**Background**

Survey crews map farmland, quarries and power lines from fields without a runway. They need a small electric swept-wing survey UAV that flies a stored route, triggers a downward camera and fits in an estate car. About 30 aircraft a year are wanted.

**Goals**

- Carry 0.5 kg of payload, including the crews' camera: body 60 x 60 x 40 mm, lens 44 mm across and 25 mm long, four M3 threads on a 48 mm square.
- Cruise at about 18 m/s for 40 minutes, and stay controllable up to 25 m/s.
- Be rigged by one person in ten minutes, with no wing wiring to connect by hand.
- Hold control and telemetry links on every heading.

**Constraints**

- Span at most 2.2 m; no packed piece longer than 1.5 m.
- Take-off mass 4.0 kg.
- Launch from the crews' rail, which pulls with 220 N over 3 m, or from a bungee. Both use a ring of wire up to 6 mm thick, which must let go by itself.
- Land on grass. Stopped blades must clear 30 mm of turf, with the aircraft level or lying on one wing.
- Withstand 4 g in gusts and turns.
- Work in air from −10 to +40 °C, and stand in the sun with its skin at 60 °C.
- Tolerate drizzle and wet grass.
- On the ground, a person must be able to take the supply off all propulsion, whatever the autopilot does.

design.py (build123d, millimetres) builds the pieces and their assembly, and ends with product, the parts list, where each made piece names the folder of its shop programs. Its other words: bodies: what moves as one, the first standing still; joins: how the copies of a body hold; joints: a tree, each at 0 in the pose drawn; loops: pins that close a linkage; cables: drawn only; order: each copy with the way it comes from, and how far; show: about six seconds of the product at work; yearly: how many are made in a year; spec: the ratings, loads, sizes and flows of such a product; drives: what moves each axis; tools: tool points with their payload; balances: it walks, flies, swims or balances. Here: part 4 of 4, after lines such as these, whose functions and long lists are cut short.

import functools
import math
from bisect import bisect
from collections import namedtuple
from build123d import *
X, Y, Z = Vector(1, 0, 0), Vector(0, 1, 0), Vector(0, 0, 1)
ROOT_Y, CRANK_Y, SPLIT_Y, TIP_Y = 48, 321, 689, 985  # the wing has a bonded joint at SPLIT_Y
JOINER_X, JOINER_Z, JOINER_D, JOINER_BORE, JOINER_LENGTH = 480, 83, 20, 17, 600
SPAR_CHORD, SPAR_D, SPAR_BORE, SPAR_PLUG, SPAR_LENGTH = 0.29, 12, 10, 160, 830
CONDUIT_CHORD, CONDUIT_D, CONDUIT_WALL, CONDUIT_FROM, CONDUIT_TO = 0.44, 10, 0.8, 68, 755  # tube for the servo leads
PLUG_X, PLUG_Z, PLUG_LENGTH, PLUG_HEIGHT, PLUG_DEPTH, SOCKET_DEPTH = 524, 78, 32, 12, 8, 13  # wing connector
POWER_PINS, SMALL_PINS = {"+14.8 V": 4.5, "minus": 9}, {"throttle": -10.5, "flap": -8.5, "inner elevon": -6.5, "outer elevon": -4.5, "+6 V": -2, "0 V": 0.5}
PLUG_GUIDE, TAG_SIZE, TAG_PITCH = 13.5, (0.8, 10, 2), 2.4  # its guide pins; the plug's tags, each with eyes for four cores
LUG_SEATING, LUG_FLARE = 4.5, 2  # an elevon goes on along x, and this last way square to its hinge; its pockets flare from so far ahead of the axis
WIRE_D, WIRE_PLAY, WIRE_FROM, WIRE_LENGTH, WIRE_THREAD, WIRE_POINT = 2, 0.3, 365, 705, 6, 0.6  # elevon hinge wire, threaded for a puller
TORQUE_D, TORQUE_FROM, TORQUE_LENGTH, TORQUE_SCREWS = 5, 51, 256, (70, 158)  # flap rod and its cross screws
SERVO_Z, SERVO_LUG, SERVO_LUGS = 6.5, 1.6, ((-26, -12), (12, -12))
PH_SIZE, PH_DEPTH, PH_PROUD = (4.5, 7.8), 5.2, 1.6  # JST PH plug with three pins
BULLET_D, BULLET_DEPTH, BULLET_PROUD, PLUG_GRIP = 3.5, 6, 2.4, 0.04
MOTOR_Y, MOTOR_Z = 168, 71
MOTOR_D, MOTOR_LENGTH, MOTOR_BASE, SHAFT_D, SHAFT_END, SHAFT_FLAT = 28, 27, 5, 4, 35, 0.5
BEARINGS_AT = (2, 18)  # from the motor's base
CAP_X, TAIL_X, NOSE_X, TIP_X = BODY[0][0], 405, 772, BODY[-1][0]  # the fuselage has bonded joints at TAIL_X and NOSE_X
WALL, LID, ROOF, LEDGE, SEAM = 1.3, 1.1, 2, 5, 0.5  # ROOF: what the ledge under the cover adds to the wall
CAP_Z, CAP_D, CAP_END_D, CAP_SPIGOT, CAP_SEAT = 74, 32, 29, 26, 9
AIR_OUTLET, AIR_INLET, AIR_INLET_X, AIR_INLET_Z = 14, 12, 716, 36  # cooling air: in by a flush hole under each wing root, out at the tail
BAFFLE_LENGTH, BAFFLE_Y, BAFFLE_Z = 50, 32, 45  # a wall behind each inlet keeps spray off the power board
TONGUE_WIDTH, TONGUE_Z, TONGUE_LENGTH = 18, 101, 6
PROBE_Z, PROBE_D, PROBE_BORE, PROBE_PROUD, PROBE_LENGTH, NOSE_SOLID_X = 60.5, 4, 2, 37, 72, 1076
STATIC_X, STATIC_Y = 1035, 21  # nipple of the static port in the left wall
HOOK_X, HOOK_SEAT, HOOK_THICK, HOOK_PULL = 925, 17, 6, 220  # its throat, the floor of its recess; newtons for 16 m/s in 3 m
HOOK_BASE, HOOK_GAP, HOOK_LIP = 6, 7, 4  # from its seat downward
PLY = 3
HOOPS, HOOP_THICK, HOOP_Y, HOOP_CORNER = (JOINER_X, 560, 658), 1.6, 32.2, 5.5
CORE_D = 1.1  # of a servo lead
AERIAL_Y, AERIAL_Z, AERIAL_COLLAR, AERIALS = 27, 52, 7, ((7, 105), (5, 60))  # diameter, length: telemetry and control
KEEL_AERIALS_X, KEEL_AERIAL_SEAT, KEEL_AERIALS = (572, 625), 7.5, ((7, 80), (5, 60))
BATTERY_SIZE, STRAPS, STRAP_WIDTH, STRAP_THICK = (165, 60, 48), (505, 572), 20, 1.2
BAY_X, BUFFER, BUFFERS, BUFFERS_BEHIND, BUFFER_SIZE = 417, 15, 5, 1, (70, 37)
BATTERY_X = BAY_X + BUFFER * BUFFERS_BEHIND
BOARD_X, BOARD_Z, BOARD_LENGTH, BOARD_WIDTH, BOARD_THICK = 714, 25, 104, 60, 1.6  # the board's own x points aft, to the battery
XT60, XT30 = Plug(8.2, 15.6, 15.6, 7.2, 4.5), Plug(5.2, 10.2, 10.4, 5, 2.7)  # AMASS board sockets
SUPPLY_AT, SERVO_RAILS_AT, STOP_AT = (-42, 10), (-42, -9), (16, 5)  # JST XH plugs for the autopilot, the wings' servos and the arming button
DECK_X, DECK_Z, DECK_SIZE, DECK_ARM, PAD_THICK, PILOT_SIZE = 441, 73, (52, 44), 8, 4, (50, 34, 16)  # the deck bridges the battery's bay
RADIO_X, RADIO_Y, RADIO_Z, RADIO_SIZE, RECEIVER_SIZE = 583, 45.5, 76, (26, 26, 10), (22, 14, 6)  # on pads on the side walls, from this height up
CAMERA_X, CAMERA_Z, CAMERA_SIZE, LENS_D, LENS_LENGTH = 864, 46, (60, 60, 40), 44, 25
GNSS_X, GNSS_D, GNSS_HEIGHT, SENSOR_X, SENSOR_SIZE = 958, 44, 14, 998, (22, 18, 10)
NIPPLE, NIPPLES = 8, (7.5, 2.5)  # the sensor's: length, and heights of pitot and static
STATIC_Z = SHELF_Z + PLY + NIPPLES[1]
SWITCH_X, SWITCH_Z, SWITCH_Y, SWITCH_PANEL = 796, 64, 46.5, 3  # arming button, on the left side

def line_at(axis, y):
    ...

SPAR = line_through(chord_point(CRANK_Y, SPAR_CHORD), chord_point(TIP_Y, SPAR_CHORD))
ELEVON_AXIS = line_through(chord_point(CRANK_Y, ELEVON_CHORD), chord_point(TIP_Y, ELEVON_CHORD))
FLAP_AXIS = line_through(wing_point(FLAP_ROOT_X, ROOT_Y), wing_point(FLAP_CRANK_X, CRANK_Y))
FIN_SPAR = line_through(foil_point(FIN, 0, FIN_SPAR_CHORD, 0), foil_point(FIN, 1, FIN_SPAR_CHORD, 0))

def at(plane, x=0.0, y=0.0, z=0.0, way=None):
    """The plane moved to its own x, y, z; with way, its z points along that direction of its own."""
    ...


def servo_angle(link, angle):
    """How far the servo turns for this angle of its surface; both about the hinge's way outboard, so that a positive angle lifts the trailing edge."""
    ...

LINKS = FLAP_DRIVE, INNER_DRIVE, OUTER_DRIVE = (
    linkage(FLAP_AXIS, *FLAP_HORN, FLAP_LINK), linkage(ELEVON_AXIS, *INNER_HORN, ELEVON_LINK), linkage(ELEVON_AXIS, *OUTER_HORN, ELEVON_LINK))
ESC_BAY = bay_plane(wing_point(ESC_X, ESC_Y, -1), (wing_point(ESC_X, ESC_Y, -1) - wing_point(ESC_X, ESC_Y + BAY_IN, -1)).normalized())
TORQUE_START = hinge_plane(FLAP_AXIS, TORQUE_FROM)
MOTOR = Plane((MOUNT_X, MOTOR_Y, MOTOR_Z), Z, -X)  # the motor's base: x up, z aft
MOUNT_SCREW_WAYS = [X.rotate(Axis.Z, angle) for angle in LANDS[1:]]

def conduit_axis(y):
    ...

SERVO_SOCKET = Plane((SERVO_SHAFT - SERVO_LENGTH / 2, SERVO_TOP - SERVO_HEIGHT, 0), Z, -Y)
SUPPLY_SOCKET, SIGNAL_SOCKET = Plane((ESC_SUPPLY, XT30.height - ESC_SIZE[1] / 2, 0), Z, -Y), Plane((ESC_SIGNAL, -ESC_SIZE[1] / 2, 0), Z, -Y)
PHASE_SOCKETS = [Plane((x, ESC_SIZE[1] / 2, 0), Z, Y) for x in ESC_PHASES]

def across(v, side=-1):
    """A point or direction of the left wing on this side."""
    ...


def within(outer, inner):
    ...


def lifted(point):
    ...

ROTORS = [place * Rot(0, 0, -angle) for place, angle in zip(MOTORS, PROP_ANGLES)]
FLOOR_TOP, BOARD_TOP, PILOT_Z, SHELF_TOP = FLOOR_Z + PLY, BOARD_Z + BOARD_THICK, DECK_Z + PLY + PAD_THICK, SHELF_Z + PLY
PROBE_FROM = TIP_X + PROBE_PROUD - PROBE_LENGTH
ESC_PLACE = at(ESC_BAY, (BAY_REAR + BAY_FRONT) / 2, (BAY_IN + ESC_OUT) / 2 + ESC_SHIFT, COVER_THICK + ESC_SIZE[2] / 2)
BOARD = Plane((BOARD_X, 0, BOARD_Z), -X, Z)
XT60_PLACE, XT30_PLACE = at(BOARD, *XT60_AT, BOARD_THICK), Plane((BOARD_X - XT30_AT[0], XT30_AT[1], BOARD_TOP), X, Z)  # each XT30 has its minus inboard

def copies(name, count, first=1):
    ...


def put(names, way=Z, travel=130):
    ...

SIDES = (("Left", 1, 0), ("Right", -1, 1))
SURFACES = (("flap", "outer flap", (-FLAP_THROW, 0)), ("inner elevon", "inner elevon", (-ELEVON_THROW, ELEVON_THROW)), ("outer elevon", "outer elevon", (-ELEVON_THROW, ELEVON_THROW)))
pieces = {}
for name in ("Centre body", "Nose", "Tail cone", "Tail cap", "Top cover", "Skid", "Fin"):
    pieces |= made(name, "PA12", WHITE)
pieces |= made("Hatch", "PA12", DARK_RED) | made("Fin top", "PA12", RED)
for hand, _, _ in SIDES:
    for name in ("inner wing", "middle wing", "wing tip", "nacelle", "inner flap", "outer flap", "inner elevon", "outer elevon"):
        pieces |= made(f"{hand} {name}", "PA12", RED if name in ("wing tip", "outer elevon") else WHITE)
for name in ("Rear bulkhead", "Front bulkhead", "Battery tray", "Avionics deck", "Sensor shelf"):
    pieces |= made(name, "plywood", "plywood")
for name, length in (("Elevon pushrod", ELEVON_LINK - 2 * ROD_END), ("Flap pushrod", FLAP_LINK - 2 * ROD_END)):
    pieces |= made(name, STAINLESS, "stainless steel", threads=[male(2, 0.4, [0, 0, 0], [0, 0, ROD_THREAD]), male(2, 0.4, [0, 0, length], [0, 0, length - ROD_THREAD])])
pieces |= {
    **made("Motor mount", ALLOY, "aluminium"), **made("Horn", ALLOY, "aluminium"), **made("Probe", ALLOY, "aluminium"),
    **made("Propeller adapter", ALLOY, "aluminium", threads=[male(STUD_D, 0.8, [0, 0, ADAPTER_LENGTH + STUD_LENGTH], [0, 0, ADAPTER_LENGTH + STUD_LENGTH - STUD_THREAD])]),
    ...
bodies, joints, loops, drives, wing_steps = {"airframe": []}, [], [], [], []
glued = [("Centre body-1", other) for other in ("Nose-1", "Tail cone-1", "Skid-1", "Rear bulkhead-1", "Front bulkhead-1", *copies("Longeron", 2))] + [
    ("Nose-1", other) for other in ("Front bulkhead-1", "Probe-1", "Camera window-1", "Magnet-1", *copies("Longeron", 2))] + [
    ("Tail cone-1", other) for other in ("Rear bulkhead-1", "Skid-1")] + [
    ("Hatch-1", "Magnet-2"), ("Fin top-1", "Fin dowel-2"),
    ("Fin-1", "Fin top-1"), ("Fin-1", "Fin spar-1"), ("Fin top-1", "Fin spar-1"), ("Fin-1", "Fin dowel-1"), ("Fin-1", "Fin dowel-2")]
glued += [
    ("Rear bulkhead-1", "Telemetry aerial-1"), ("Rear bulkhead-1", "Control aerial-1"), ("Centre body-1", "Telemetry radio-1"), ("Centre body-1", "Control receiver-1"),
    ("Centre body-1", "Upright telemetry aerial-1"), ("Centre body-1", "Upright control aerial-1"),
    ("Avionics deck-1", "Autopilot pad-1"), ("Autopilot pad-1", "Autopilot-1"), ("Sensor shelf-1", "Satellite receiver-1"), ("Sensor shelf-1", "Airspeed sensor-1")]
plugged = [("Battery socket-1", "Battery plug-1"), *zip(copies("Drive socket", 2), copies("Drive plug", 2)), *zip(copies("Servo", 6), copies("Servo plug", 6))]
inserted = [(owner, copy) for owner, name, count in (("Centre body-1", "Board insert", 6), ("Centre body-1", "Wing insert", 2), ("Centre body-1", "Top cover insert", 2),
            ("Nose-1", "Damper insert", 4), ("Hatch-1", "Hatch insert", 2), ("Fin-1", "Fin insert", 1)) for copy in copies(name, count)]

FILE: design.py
for hand, side, n in SIDES:
    own = lambda name, each=1, k=0, count=None: copies(name, count or each, n * each + k + 1)  # this wing's copies of a piece
    way, place = lambda v: across(v, side), lambda v: lifted(across(v, side))
    inner, middle, tip, fairing = (f"{hand} {name}-1" for name in ("inner wing", "middle wing", "wing tip", "nacelle"))
    spar_copy, wire_copy, dowels, wing = *own("Wing spar"), *own("Hinge wire"), own("Wing dowel", 2), hand.lower()
    # The joint at the crank is bonded
    glued += [(inner, middle), (middle, tip), (inner, fairing), *((middle, d) for d in dowels), (inner, dowels[0]), (tip, dowels[1]), (inner, *own("Incidence pin"))]
    glued += [(inner, spar_copy), (middle, spar_copy)]  # only within BOND of the crank: that band of the spar is the last to enter either panel
    glued += [(tip, wire_copy), (*own("Controller cover"), *own("Motor controller"))]  # a dab of silicone, and thermal tape
    plugged += [(*own("Motor controller"), plug) for plug in (*own("Controller plug"), *own("Throttle plug"), *own("Phase plug", 3))]
    steps = [put(middle), put(spar_copy, way(-SPAR.direction), SPAR_LENGTH + 10), put(dowels[0], way(-SPAR.direction), 30), put(dowels[1], way(SPAR.direction), 30),
             put(tip, way(SPAR.direction), 420), put(inner, way(-SPAR.direction), 420), put(own("Incidence pin") + own("Wing plug"), way(-Y), 40), put(own("Plug screw", 2), way(-Y), 20),
             put(fairing, -X, 140), put([f"{hand} {name} flap-1" for name in ("inner", "outer")], -X, 90),
             *({"put": [f"{hand} {name} elevon-1"], "path": [way(-INNER_DRIVE.hinge.x_dir) * LUG_SEATING, -X * 90]} for name in ("outer", "inner")),
             put(own("Torque rod"), way(-FLAP_AXIS.direction), TORQUE_LENGTH + 10), put(own("Flap screw", 2), way(-TORQUE_START.z_dir), 30),
             put(wire_copy, way(ELEVON_AXIS.direction), WIRE_LENGTH + 30)]
    for k, (link, (name, piece, throw)) in enumerate(zip(LINKS, SURFACES)):
        surface, axis, below = f"{wing} {name}", way(link.hinge.y_dir) * side, way(-link.bay.z_dir)
        case_copy, output, horn_copy, cover = (own(part, 3, k, 1)[0] for part in ("Servo", "Servo output", "Horn", "Servo cover"))
        push, horn_screw = (own(f"Elevon {part}", 2, k - 1, 1)[0] if k else own(f"Flap {part}")[0] for part in ("pushrod", "horn screw"))
        forks, locks, pins, clips = (own(part, 6, 2 * k, 2) for part in ("Clevis", "Lock nut", "Clevis pin", "Pin clip"))
        bodies[surface] = [f"{hand} {piece}-1", horn_copy, horn_screw] + ([] if k else [f"{hand} inner flap-1", *own("Torque rod"), *own("Flap screw", 2)])
        bodies[f"{surface} servo"], bodies[f"{surface} link"] = [output], [push, *locks, *forks, *pins, *clips]
        joints += [{"name": surface, "type": "hinge", "on": "airframe", "moves": surface, "at": place(link.hinge.origin), "axis": axis, "range": throw},
                   {"name": f"{surface} servo", "type": "hinge", "on": "airframe", "moves": f"{surface} servo", "at": place(at(link.bay, 0, -5, SERVO_Z).origin), "axis": axis,
                    "range": [round(servo_angle(link, angle), 1) for angle in throw]},
                   {"name": f"{surface} link", "type": "hinge", "on": f"{surface} servo", "moves": f"{surface} link", "at": place(link.arm_pin), "axis": axis}]
        loops.append({"between": [f"{surface} link", surface], "at": place(link.horn_pin), "axis": axis})
        drives.append({"joint": f"{surface} servo", "by": [case_copy, output], "rated": 0.36, "peak": 0.65, "speed": 400})
        steps += [{"group": f"{surface} servo", "steps": [put([case_copy, output]), put(own("Servo plug", 3, k, 1), way(-link.bay.y_dir), 10)]},
                  put(f"@{surface} servo", below, 40), put(own("Servo screw", 6, 2 * k, 2), below, 30), put(cover, below, 30), put(own("Bay screw", 16, 4 * k, 4), below, 30),
                  put(horn_copy, way(-link.horn.z_dir), 30), put(horn_screw, way(link.horn.z_dir), 30),
                  {"group": f"{surface} link", "steps": [put(push), *(put(pair[end], way(link.link.x_dir * out), 20) for pair in (locks, forks) for end, out in enumerate((-1, 1)))]},
                  put(f"@{surface} link", way(-link.link.z_dir), 30), put(pins, way(-link.link.y_dir), 9), put(clips, way(-link.link.z_dir), 10)]
    motor = [*own("Motor stator"), *own("Motor rotor"), *own("Motor bearing outer ring", 2), *own("Motor bearing inner ring", 2)]
    bodies[f"{wing} propeller"] = [*own("Motor rotor"), *own("Motor bearing inner ring", 2), *own("Propeller adapter"), *own("Set screw"), *own("Propeller"), *own("Spinner nut")]
    joints.append({"name": f"{wing} propeller", "type": "hinge", "on": "airframe", "moves": f"{wing} propeller", "at": place(at(MOTOR, z=BEARINGS_AT[1] + 2).origin), "axis": X})
    drives.append({"joint": f"{wing} propeller", "by": motor[:2], "rated": 0.15, "peak": 0.19, "speed": 81000})  # 0.19 N m is 22 A at 1100 rpm/V; 13500 rpm
    steps += [{"group": f"{wing} motor", "steps": [put(motor), put(own("Motor mount"), X, 20), put(own("Motor screw", 4), X, 20), put(own("Propeller adapter"), -X, 20),
                                                   put(own("Set screw"), Plane(ROTORS[n]).x_dir, 15)]},
              put(f"@{wing} motor", -X, 70), *(put(own("Mount screw", 4, 2 * k, 2), MOTOR.from_local_coords(out) - MOTOR.origin, 20) for k, out in enumerate(MOUNT_SCREW_WAYS)),
              {"group": f"{wing} controller", "steps": [put(own("Controller cover")), put(own("Motor controller"), way(ESC_BAY.z_dir), 20),
                                                        put(own("Controller plug") + own("Throttle plug"), way(-ESC_BAY.y_dir), 25), put(own("Phase plug", 3), way(ESC_BAY.y_dir), 25)]},
              put(f"@{wing} controller", way(-ESC_BAY.z_dir), 40), put(own("Bay screw", 16, 12, 4), way(-ESC_BAY.z_dir), 30)]
    wing_steps += [{"group": f"{wing} wing", "steps": steps}, put(f"@{wing} wing", way(Y), JOINER_LENGTH / 2 + 10)]

buffers = copies("Battery buffer", BUFFERS)
order = [
    put("Centre body-1"), put(copies("Board insert", 6) + copies("Wing insert", 2) + copies("Top cover insert", 2)),
    *(put(copies(name, each, n * each + 1), Y * side, 20) for _, side, n in SIDES for name, each in (("Wing socket", 1), ("Float bush", 2), ("Socket screw", 2))),
    put("Rear bulkhead-1", -X, 20), put("Front bulkhead-1", X, 20), put(copies("Longeron", 2), X, 400),
    put("Tail cone-1", -X, 130), put("Tail cap-1", -X, 20), put("Cap screw-1", Y, 20), put("Cap screw-2", -Y, 20), put("Nose-1", X, 140), put("Skid-1", -Z, 30), put("Probe-1", X, 60),
    {"put": ["Telemetry aerial-1", "Control aerial-1"], "path": [X * 125, Z * 80]}, put(["Upright telemetry aerial-1", "Upright control aerial-1"], Z, 200),
    put("Launch hook-1", -Z, 20), put(copies("Hook screw", 2)),
    put(["Camera window-1", "Magnet-1", *copies("Damper insert", 4)]), put("Arming button-1", Y, 20), put("Button nut-1", -Y, 14),
    {"group": "fin", "steps": [put("Fin-1"), put("Fin insert-1", -Z, 20), put("Fin dowel-1", -FIN_SPAR.direction, 40), put("Fin dowel-2", FIN_SPAR.direction, 30),
                               put("Fin spar-1", FIN_SPAR.direction, 300), put("Fin top-1", FIN_SPAR.direction, 200)]},
    put("@fin", FIN_SPAR.direction, 120), put("Fin screw-1", -Z, 80),
    {"group": "power board", "steps": [put("Power board-1"), put(["Battery socket-1", *copies("Drive socket", 2)], Z, 20)]}, {"put": ["@power board"], "path": [Z * 30, -X * 20, Z * 80]},
    put(copies("Board screw", 6) + copies("Drive plug", 2)), put(["Battery tray-1", "Sensor shelf-1"]), put(copies("Tray screw", 4) + copies("Shelf screw", 4)),
    *(put(buffer) for buffer in buffers[:BUFFERS_BEHIND]), put("Avionics deck-1"), put(copies("Deck screw", 4)), put("Autopilot pad-1"), put("Autopilot-1"),
    {"put": ["Telemetry radio-1"], "path": [Y * 20, Z * 60]}, {"put": ["Control receiver-1"], "path": [-Y * 20, Z * 60]},
    put(["Satellite receiver-1", "Airspeed sensor-1", *copies("Damper", 4)]),
    {"group": "camera", "steps": [put("Camera plate-1"), put("Camera-1", Z, 40), put(copies("Camera screw", 4), -Z, 40)]}, put("@camera"), put(copies("Damper screw", 4)),
    {"group": "hatch", "steps": [put("Hatch-1"), put("Hatch insert-1", Y, 15), put("Hatch insert-2", -Y, 15), put("Magnet-2", -Z, 15)]}, put("@hatch", Z, 70),
    put("Hatch screw-1", Y, 20), put("Hatch screw-2", -Y, 20),
    put("Joiner-1", Y, JOINER_LENGTH / 2 + 60), *wing_steps, put(copies("Wing screw", 2)), put(copies("Propeller", 2), -X, 25), put(copies("Spinner nut", 2), -X, 20),
    {"put": ["Battery-1"], "path": [X * (JOINER_X + JOINER_D / 2 + 1 - BATTERY_X), Z * 110]}, {"put": copies("Battery strap", 2), "in_place": "tied"},
    *(put(buffer) for buffer in buffers[BUFFERS_BEHIND:]), put("Battery plug-1"),
    {"put": ["Top cover-1"], "turn": {"at": lifted((TAIL_X - TONGUE_LENGTH, 0, TONGUE_Z)), "axis": -Y, "angle": 3}, "path": [[7, 0, 2], [0, 0, 60]]}, put(copies("Top cover screw", 2), Z, 40),
]

def headings(start, points, end):
    """The spots of a cable and its direction at each. Start and end are a point and a direction; between them a point may stand alone."""
    stops = [stop if isinstance(stop, tuple) and len(stop) == 2 else (stop, None) for stop in (start, *points, end)]
    spots = [Vector(p) for p, _ in stops]
    between = lambda k: (spots[k] - spots[k - 1]).normalized() + (spots[k + 1] - spots[k]).normalized()
    return spots, [(between(k) if way is None else Vector(way)).normalized() for k, (_, way) in enumerate(stops)]


def cable(d, colour, spots, ways, side):
    return {"d": d, "finish": f"{colour} rubber", "through": [["airframe", lifted(across(p, side)), across(w, side)] for p, w in zip(spots, ways)]}


def lead(d, colour, start, *points, end, side=1):
    return cable(d, colour, *headings(start, points, end), side)


def side_by_side(places, start, *points, end):
    """The stops of each core of a lead that lies flat; a place is so many cores' diameters to the right of the lead's middle, and above it."""
    (spots, ways), rights = headings(start, points, end), []
    for way in ways:
        rights.append(way.cross(Z).normalized() if abs(way.Z) < 0.99 else rights[-1])
    return [[(p + (right * a + right.cross(way) * b) * CORE_D, way) for p, way, right in zip(spots, ways, rights)] for a, b in places]


def core(colour, *stops, side):
    return lead(CORE_D, colour, *stops[:-1], end=stops[-1], side=side)


def plug_tag(pin, eye):
    """On the wing's plug, at an eye of this contact's solder tag, counted from below."""
    return Vector(PLUG_X + SMALL_PINS[pin], ROOT_Y + PLUG_DEPTH + TAG_SIZE[2], PLUG_Z + (eye - 1.5) * TAG_PITCH), Y


def controller_loop(start, inlet):
    """Two half turns above the motor controller, from the root plug to this inlet: they let the cover hang 40 below its bay."""
    ends, r = (start[0].X, inlet[0].X), LOOP_R
    turns = ((0, 4, Y), (1, 3, -Z), (0, 2, -Y), (-1, 1, -Z), (0, 0, Y))
    return [((ends[0] + (ends[1] - ends[0]) * min(0.6 + k / 10, 1), LOOP_Y + r * out, LOOP_Z + r * up), way) for k, (out, up, way) in enumerate(turns)]


def servo_inlet(link):
    return at(within(at(link.bay, z=SERVO_Z), SERVO_SOCKET), z=PH_PROUD).origin, link.bay.y_dir


def esc_inlet(socket, proud, along=0.0):
    """The back of the plug in this socket of the motor controller, and the way from inboard to outboard."""
    return at(within(ESC_PLACE, socket), 0, along, proud).origin, ESC_BAY.y_dir


def board_pin(place, y=0.0):
    return at(BOARD, place[0], place[1] + y, BOARD_THICK).origin


def socket_foot(pin, way=-Z):
    """On the fuselage's socket, where this contact's lead leaves."""
    return Vector(PLUG_X + (POWER_PINS | SMALL_PINS)[pin], INNER_LANE, PLUG_Z - PLUG_HEIGHT / 2), way


def lane(y, z, x0, x1):
    """Straight along the side of the battery's bay."""
    return [((x, y, z), X) for x in (x0, x1)]


def loom(k, to):
    """From the autopilot's side port k, down between the deck's arms and forward through the hoops' ways, as far as x = to."""
    port, (y, z) = Vector(DECK_X - 15 + 10 * k, PILOT_SIZE[1] / 2 + 1, PILOT_Z + PILOT_SIZE[2] / 2), PORT_LANES[k]
    drop = Vector(DECK_X + 3.5 * k - 1, 37 - k, DECK_Z + 2)
    return (port, Y), (drop, X * (3 - k) / 5 - Z), *lane(y, z, drop.X + drop.Z - z + 4, to)


# Rails:  14.8 V from the battery, 27 A at full throttle and 44 A at peak, by XT60 (the main isolator) and 12 AWG to the power board and its two shunts;
#         14.8 V, 22 A at peak to each wing by a 30 A blade fuse, a power transistor, XT30, 16 AWG and the root plug;
#         behind a 7 A fuse, 6 V, 3 A for each wing's servos from a converter of its own, by JST XH and a pair of 22 AWG straight to the root plug's +6 V and 0 V contacts,
#         and 5 V, 3 A from a third converter, by two pairs of JST XH contacts and 24 AWG cores, to the autopilot, which feeds sensors, radios and camera (2.2 A).
# Motors: each has its 30 A controller under the wing and three phase wires; the controller brakes it and needs no encoder.
# Servos: each has its own driver and potentiometer, and a three-core lead of 26 AWG from the root plug.
# Root:   four cores take throttle and the three servo signals from the autopilot to a contact each. In the wing, each signal goes on from its own tag;
#         the three red cores are soldered to the +6 V tag, and the three brown ones and the throttle's return to the 0 V tag.
# Radios: each has one coaxial lead to its level aerial and one to its upright aerial.
# Inputs: satellite receiver, airspeed sensor, telemetry radio, control receiver and camera each have one lead to the autopilot.
# Stop:   the arming button closes the gate circuit of both power transistors. Released, or with its lead broken, it takes the supply off both controllers,
#         whatever the autopilot does; the servos stay live. In flight the radio stops the motors through the autopilot.
INNER_LANE, OUTER_LANE, COAX_Z = 37.8, 42.6, 66.2
PORT_LANES = ((OUTER_LANE, 56.2), (OUTER_LANE, 59.6), (OUTER_LANE, 62.6), (INNER_LANE, 60))
LAST_HOOP = HOOPS[-1] + 6
LOOP_Y, LOOP_Z, LOOP_R = 90, 58.6, 9.5
ARCH_Z, ARCH_R = 90, 22  # the battery's leads, 110 long, arch over the buffers, so that they reach the board with the battery right aft
SERVO_CORES, THREE_CORES = ("orange", "red", "brown"), ((-1, 0), (0, 0), (1, 0))  # signal, +6 V, 0 V
SIGNAL_CORES = {"throttle": (0.5, 0.5), "flap": (-0.5, 0.5), "inner elevon": (0.5, -0.5), "outer elevon": (-0.5, -0.5)}
# Each servo's lead leaves the conduit at its bay, and has a loop there that lets the servo be plugged in 40 below the wing: y along the conduit, and points in the bay
SERVO_WAYS = (((223,), ((27, -29, 20), (15, -22, 18), (8, -32, 16), (5, -52, 12), (-1, -59, 9), (-7, -52, 7))),
              ((CRANK_Y - 8, CRANK_Y + 8, 508), ((17, -34, 15), (10, -25.5, 16), (3.5, -33, 15), (4, -52, 12), (-1.5, -58.5, 9), (-7, -52, 7))),
              ((CRANK_Y - 8, CRANK_Y + 8, CONDUIT_TO), ((13.5, -57, 14), (8, -51, 13), (2, -57, 12), (1.5, -69, 11), (-4, -75, 10), (-9.5, -69, 9))))
cables = []
for _, side, n in SIDES:
    xt30 = XT30_PLACE.origin + Z * XT30.height * 1.5
    for colour, name, e, z in zip(("red", "black"), POWER_PINS, (1, -1), (59.8, 63)):
        foot, inlet, pin = socket_foot(name), esc_inlet(SUPPLY_SOCKET, XT30.height * 1.5, e * XT30.pitch / 2), xt30 + Y * XT30.pitch / 2 * e
        plug = Vector(foot[0].X, ROOT_Y + PLUG_DEPTH, PLUG_Z), Y
        cables += [lead(3, colour, foot, *lane(INNER_LANE, z, foot[0].X + foot[0].Z - z, LAST_HOOP), (pin.X - 7, pin.Y + 5, z - 2), end=(pin, -Z), side=side),
                   lead(3, colour, plug, *controller_loop(plug, inlet), end=inlet, side=side)]
    for colour, name, y, z in (("red", "+6 V", 3.75, 55.3), ("black", "0 V", 1.25, 57.2)):
        foot, pin = socket_foot(name), board_pin(SERVO_RAILS_AT, -y * side)
        cables.append(lead(1.6, colour, foot, *lane(INNER_LANE, z, foot[0].X + foot[0].Z - z, 720), (743 - 2 * y, 26 + y, z),
                           ((pin.X - 1.5, side * pin.Y + 2, 42), X / 5 - Y / 4 - Z), end=(across(pin, side), -Z), side=side))
    *signals, last = loom(3, PLUG_X - 23)
    for name, stops in zip(SIGNAL_CORES, side_by_side(SIGNAL_CORES.values(), *signals, end=last)):
        cables.append(core("white" if name == "throttle" else "orange", *stops, socket_foot(name, Z), side=side))
    for colour, name, pin in (("white", "throttle", 2), ("black", "0 V", -2)):
        tag, inlet = plug_tag(name, len(LINKS)), esc_inlet(SIGNAL_SOCKET, PH_PROUD, pin)
        cables.append(core(colour, tag, *controller_loop(tag, inlet), inlet, side=side))
    aerial_x, port_x = KEEL_AERIALS_X[1 - n], RADIO_X + 9
    cables += [lead(1.8, "black", ((TAIL_X + PLY * 1.5, AERIAL_Y, AERIAL_Z), X), ((BAY_X - 1.8, 31, 56.2), Y + Z), *lane(OUTER_LANE, COAX_Z, BAY_X + 12, RADIO_X - 16),
                    end=((RADIO_X - 7, OUTER_LANE, RADIO_Z), Z), side=side),
               lead(1.8, "black", ((aerial_x, AERIAL_COLLAR / 2 + 1, KEEL_AERIAL_SEAT + PLY / 2), Y), ((aerial_x + port_x) / 2, 19, 10.5), (port_x, 33, 19.5), (port_x, 41.5, 33),
                    ((port_x, 45.2, 54), Z), ((port_x, 45.2, 64), Z), end=((port_x, OUTER_LANE + 1, RADIO_Z), Z), side=side)]
    # The phase wires make a turn forward and over before they dive under the joiner, so that the controller can be plugged in below the wing
    for k, (colour, turn) in enumerate((("red", 53), ("black", 37), ("black", -45))):
        winding, y = MOTOR.from_local_coords((X * 9.6).rotate(Axis.Z, turn) + Z * (MOTOR_BASE + 3)), MOTOR_Y + 3 * (1 - k)
        bullet_back = esc_inlet(PHASE_SOCKETS[-1 - k], BULLET_PROUD)
        cables.append(lead(2.2, colour, bullet_back, (bullet_back[0].X + 0.5, y - 11, 65), ((549, y, 69), X + Z / 4), ((557, y, 79), Z), ((547, y, 89), -X), (520, y, 79), (500, y, 69),
                           (JOINER_X, y, 66), (455, y, 68), (420, y, 74), (392, y, 79), (372, y, 79), winding + X * 34, winding + X * 28, end=(winding, -X), side=side))
    # The servo leads lie one above the other; they dive under the joiner in the first cell and run in the conduit
    for k, (link, (name, _, _), (stops, loop)) in enumerate(zip(LINKS, SURFACES, SERVO_WAYS)):
        above = Z * TAG_PITCH * (k - 1)
        dive = [Vector(p) + above for p in ((495, 62, 68), (JOINER_X, 57, 65), (467, 53.5, 68), (460, 56.5, 77))]
        strands = side_by_side(THREE_CORES, (Vector(PLUG_X - 15, 65, PLUG_Z - TAG_PITCH / 2) + above, -X), *dive,
                               *((line_at(conduit_axis(y), y) + above, conduit_axis(y).direction) for y in (CONDUIT_FROM, *stops)), *(link.bay.from_local_coords(p) for p in loop), end=servo_inlet(link))
        cables += [core(colour, plug_tag(pin, k), *strand, side=side) for colour, pin, strand in zip(SERVO_CORES, (name, "+6 V", "0 V"), strands)]
nipple_x, radio_inlet = SENSOR_X + SENSOR_SIZE[0] / 2 + NIPPLE, ((RADIO_X + 5, OUTER_LANE, RADIO_Z), Z)
cables += [
    *(lead(4.4, colour, ((BATTERY_X + BATTERY_SIZE[0], -y, FLOOR_TOP + BATTERY_SIZE[2] - 3), X), ((XT60_PLACE.origin.X - ARCH_R, -y, ARCH_Z), X),
           ((XT60_PLACE.origin.X, -y, ARCH_Z - ARCH_R), -Z), end=(at(XT60_PLACE, 0, y, XT60.height * 1.5).origin, -Z))
      for colour, y in (("red", XT60.pitch / 2), ("black", -XT60.pitch / 2))),
    lead(2.2, "grey", ((SWITCH_X, SWITCH_Y - 14, SWITCH_Z), -Y), (788, 20, SWITCH_Z), (NOSE_X, 14, 64), (730, 2, 62), (704, -4, 54), end=(board_pin(STOP_AT), -Z)),
    lead(2.2, "grey", *loom(0, 725), (748, 34, 64), (NOSE_X, 19, 74), (820, 15, 90), (878, 12, 92), (901, 8, 88), (917, 3, 64), end=((GNSS_X - GNSS_D / 2, 0, SHELF_TOP + 6), X)),
    lead(2.2, "grey", *loom(1, 725), (748, 36, 68), (NOSE_X, 22, 77), (820, 18, 91), (885, 18, 92), (960, 20, 73), (990, 21, 58), end=((SENSOR_X, SENSOR_SIZE[1] / 2, SHELF_TOP + 5), -Y)),
    *(core(colour, *strand, side=1) for colour, strand in zip(SERVO_CORES, side_by_side(THREE_CORES, *loom(2, RADIO_X - 8), end=radio_inlet))),
    lead(2.2, "grey", *loom(2, RADIO_X - 8), end=radio_inlet, side=-1),
    lead(3.6, "grey", *loom(0, 725), (746, 33, 58), (756, 17, 51), end=(across(board_pin(SUPPLY_AT)), -Z), side=-1),
    lead(2.2, "grey", *loom(1, 725), (748, 34, 67), (NOSE_X, 20, 70), end=((CAMERA_X - CAMERA_SIZE[0] / 2, 15, 70), X), side=-1),
    lead(5, "white", ((nipple_x, 0, SHELF_TOP + NIPPLES[0]), X), end=((PROBE_FROM, 0, PROBE_Z), X)),
    lead(5, "white", ((nipple_x, 0, STATIC_Z), X), (STATIC_X - 5, 6, STATIC_Z), end=((STATIC_X, STATIC_Y, STATIC_Z), Y)),
]


def deflect(flap, left, right):
    """Servo angles for these angles of the flaps and of the left and right elevons."""
    return {f"{wing} {name} servo": round(servo_angle(link, angle), 1) for wing, elevon in (("left", left), ("right", right))
            for link, (name, _, _), angle in zip(LINKS, SURFACES, (flap, elevon, elevon))}


product = {
    "name": "Swept-wing survey UAV",
    "yearly": 30,
    "pieces": pieces,
    "bodies": bodies,
    "joins": [*([a, b, "glue"] for a, b in glued), *([a, b, "press"] for a, b in inserted + plugged), ["Magnet-1", "Magnet-2", "magnet"],
              *([buffer, longeron, "snap"] for buffer in buffers for longeron in copies("Longeron", 2)),
              *(["Power board-1", socket, "solder"] for socket in ("Battery socket-1", *copies("Drive socket", 2))),
              *([strap, held, "tie"] for strap in copies("Battery strap", 2) for held in ("Battery-1", "Battery tray-1"))],
    "joints": joints,
    "loops": loops,
    "drives": drives,
    "tools": [{"on": "Camera plate-1", "at": lifted((CAMERA_X, 0, CAMERA_Z)), "payload_kg": 0.5}],
    "balances": True,  # it flies; its centre of gravity lies about 28 ahead of the neutral point, 9 % of the mean chord
    "cables": cables,
    "order": order,
    "show": [{"move": {**deflect(*pose), "left propeller": turned, "right propeller": turned}, "seconds": 1.2, "steady": True}
             for turned, pose in zip(range(720, 3601, 720), ((-18, 0, 0), (-18, 20, 20), (0, 20, -20), (0, -20, 20), (0, 0, 0)))],
    "spec": {"grams": 4000,
             "size": [None, 2000, None], "volts": 14.8,
             "loads": [{"on": "Launch hook-1", "newtons": HOOK_PULL, "way": X, "at": lifted((HOOK_X, 0, HOOK_SEAT - HOOK_BASE - HOOK_GAP / 2))}],
             # Air loads at 25 m/s and full throw, in N mm about the hinge
             "work": [{"drive": f"left {name} servo", "by": "motor", "out": f"left {name}", "travel": throw[1] - throw[0], "newtons": moment, "rated": 360}
                      for (name, _, throw), moment in zip(SURFACES, (130, 90, 45))],
             # Cooling air, at the flight's ram pressure: no sealed passage
             "flows": [{"of": "air", "in": lifted((AIR_INLET_X, BAFFLE_Y + 8, AIR_INLET_Z)), "out": lifted((WALL + 1, 0, CAP_Z)), "bore": 10}]},
}
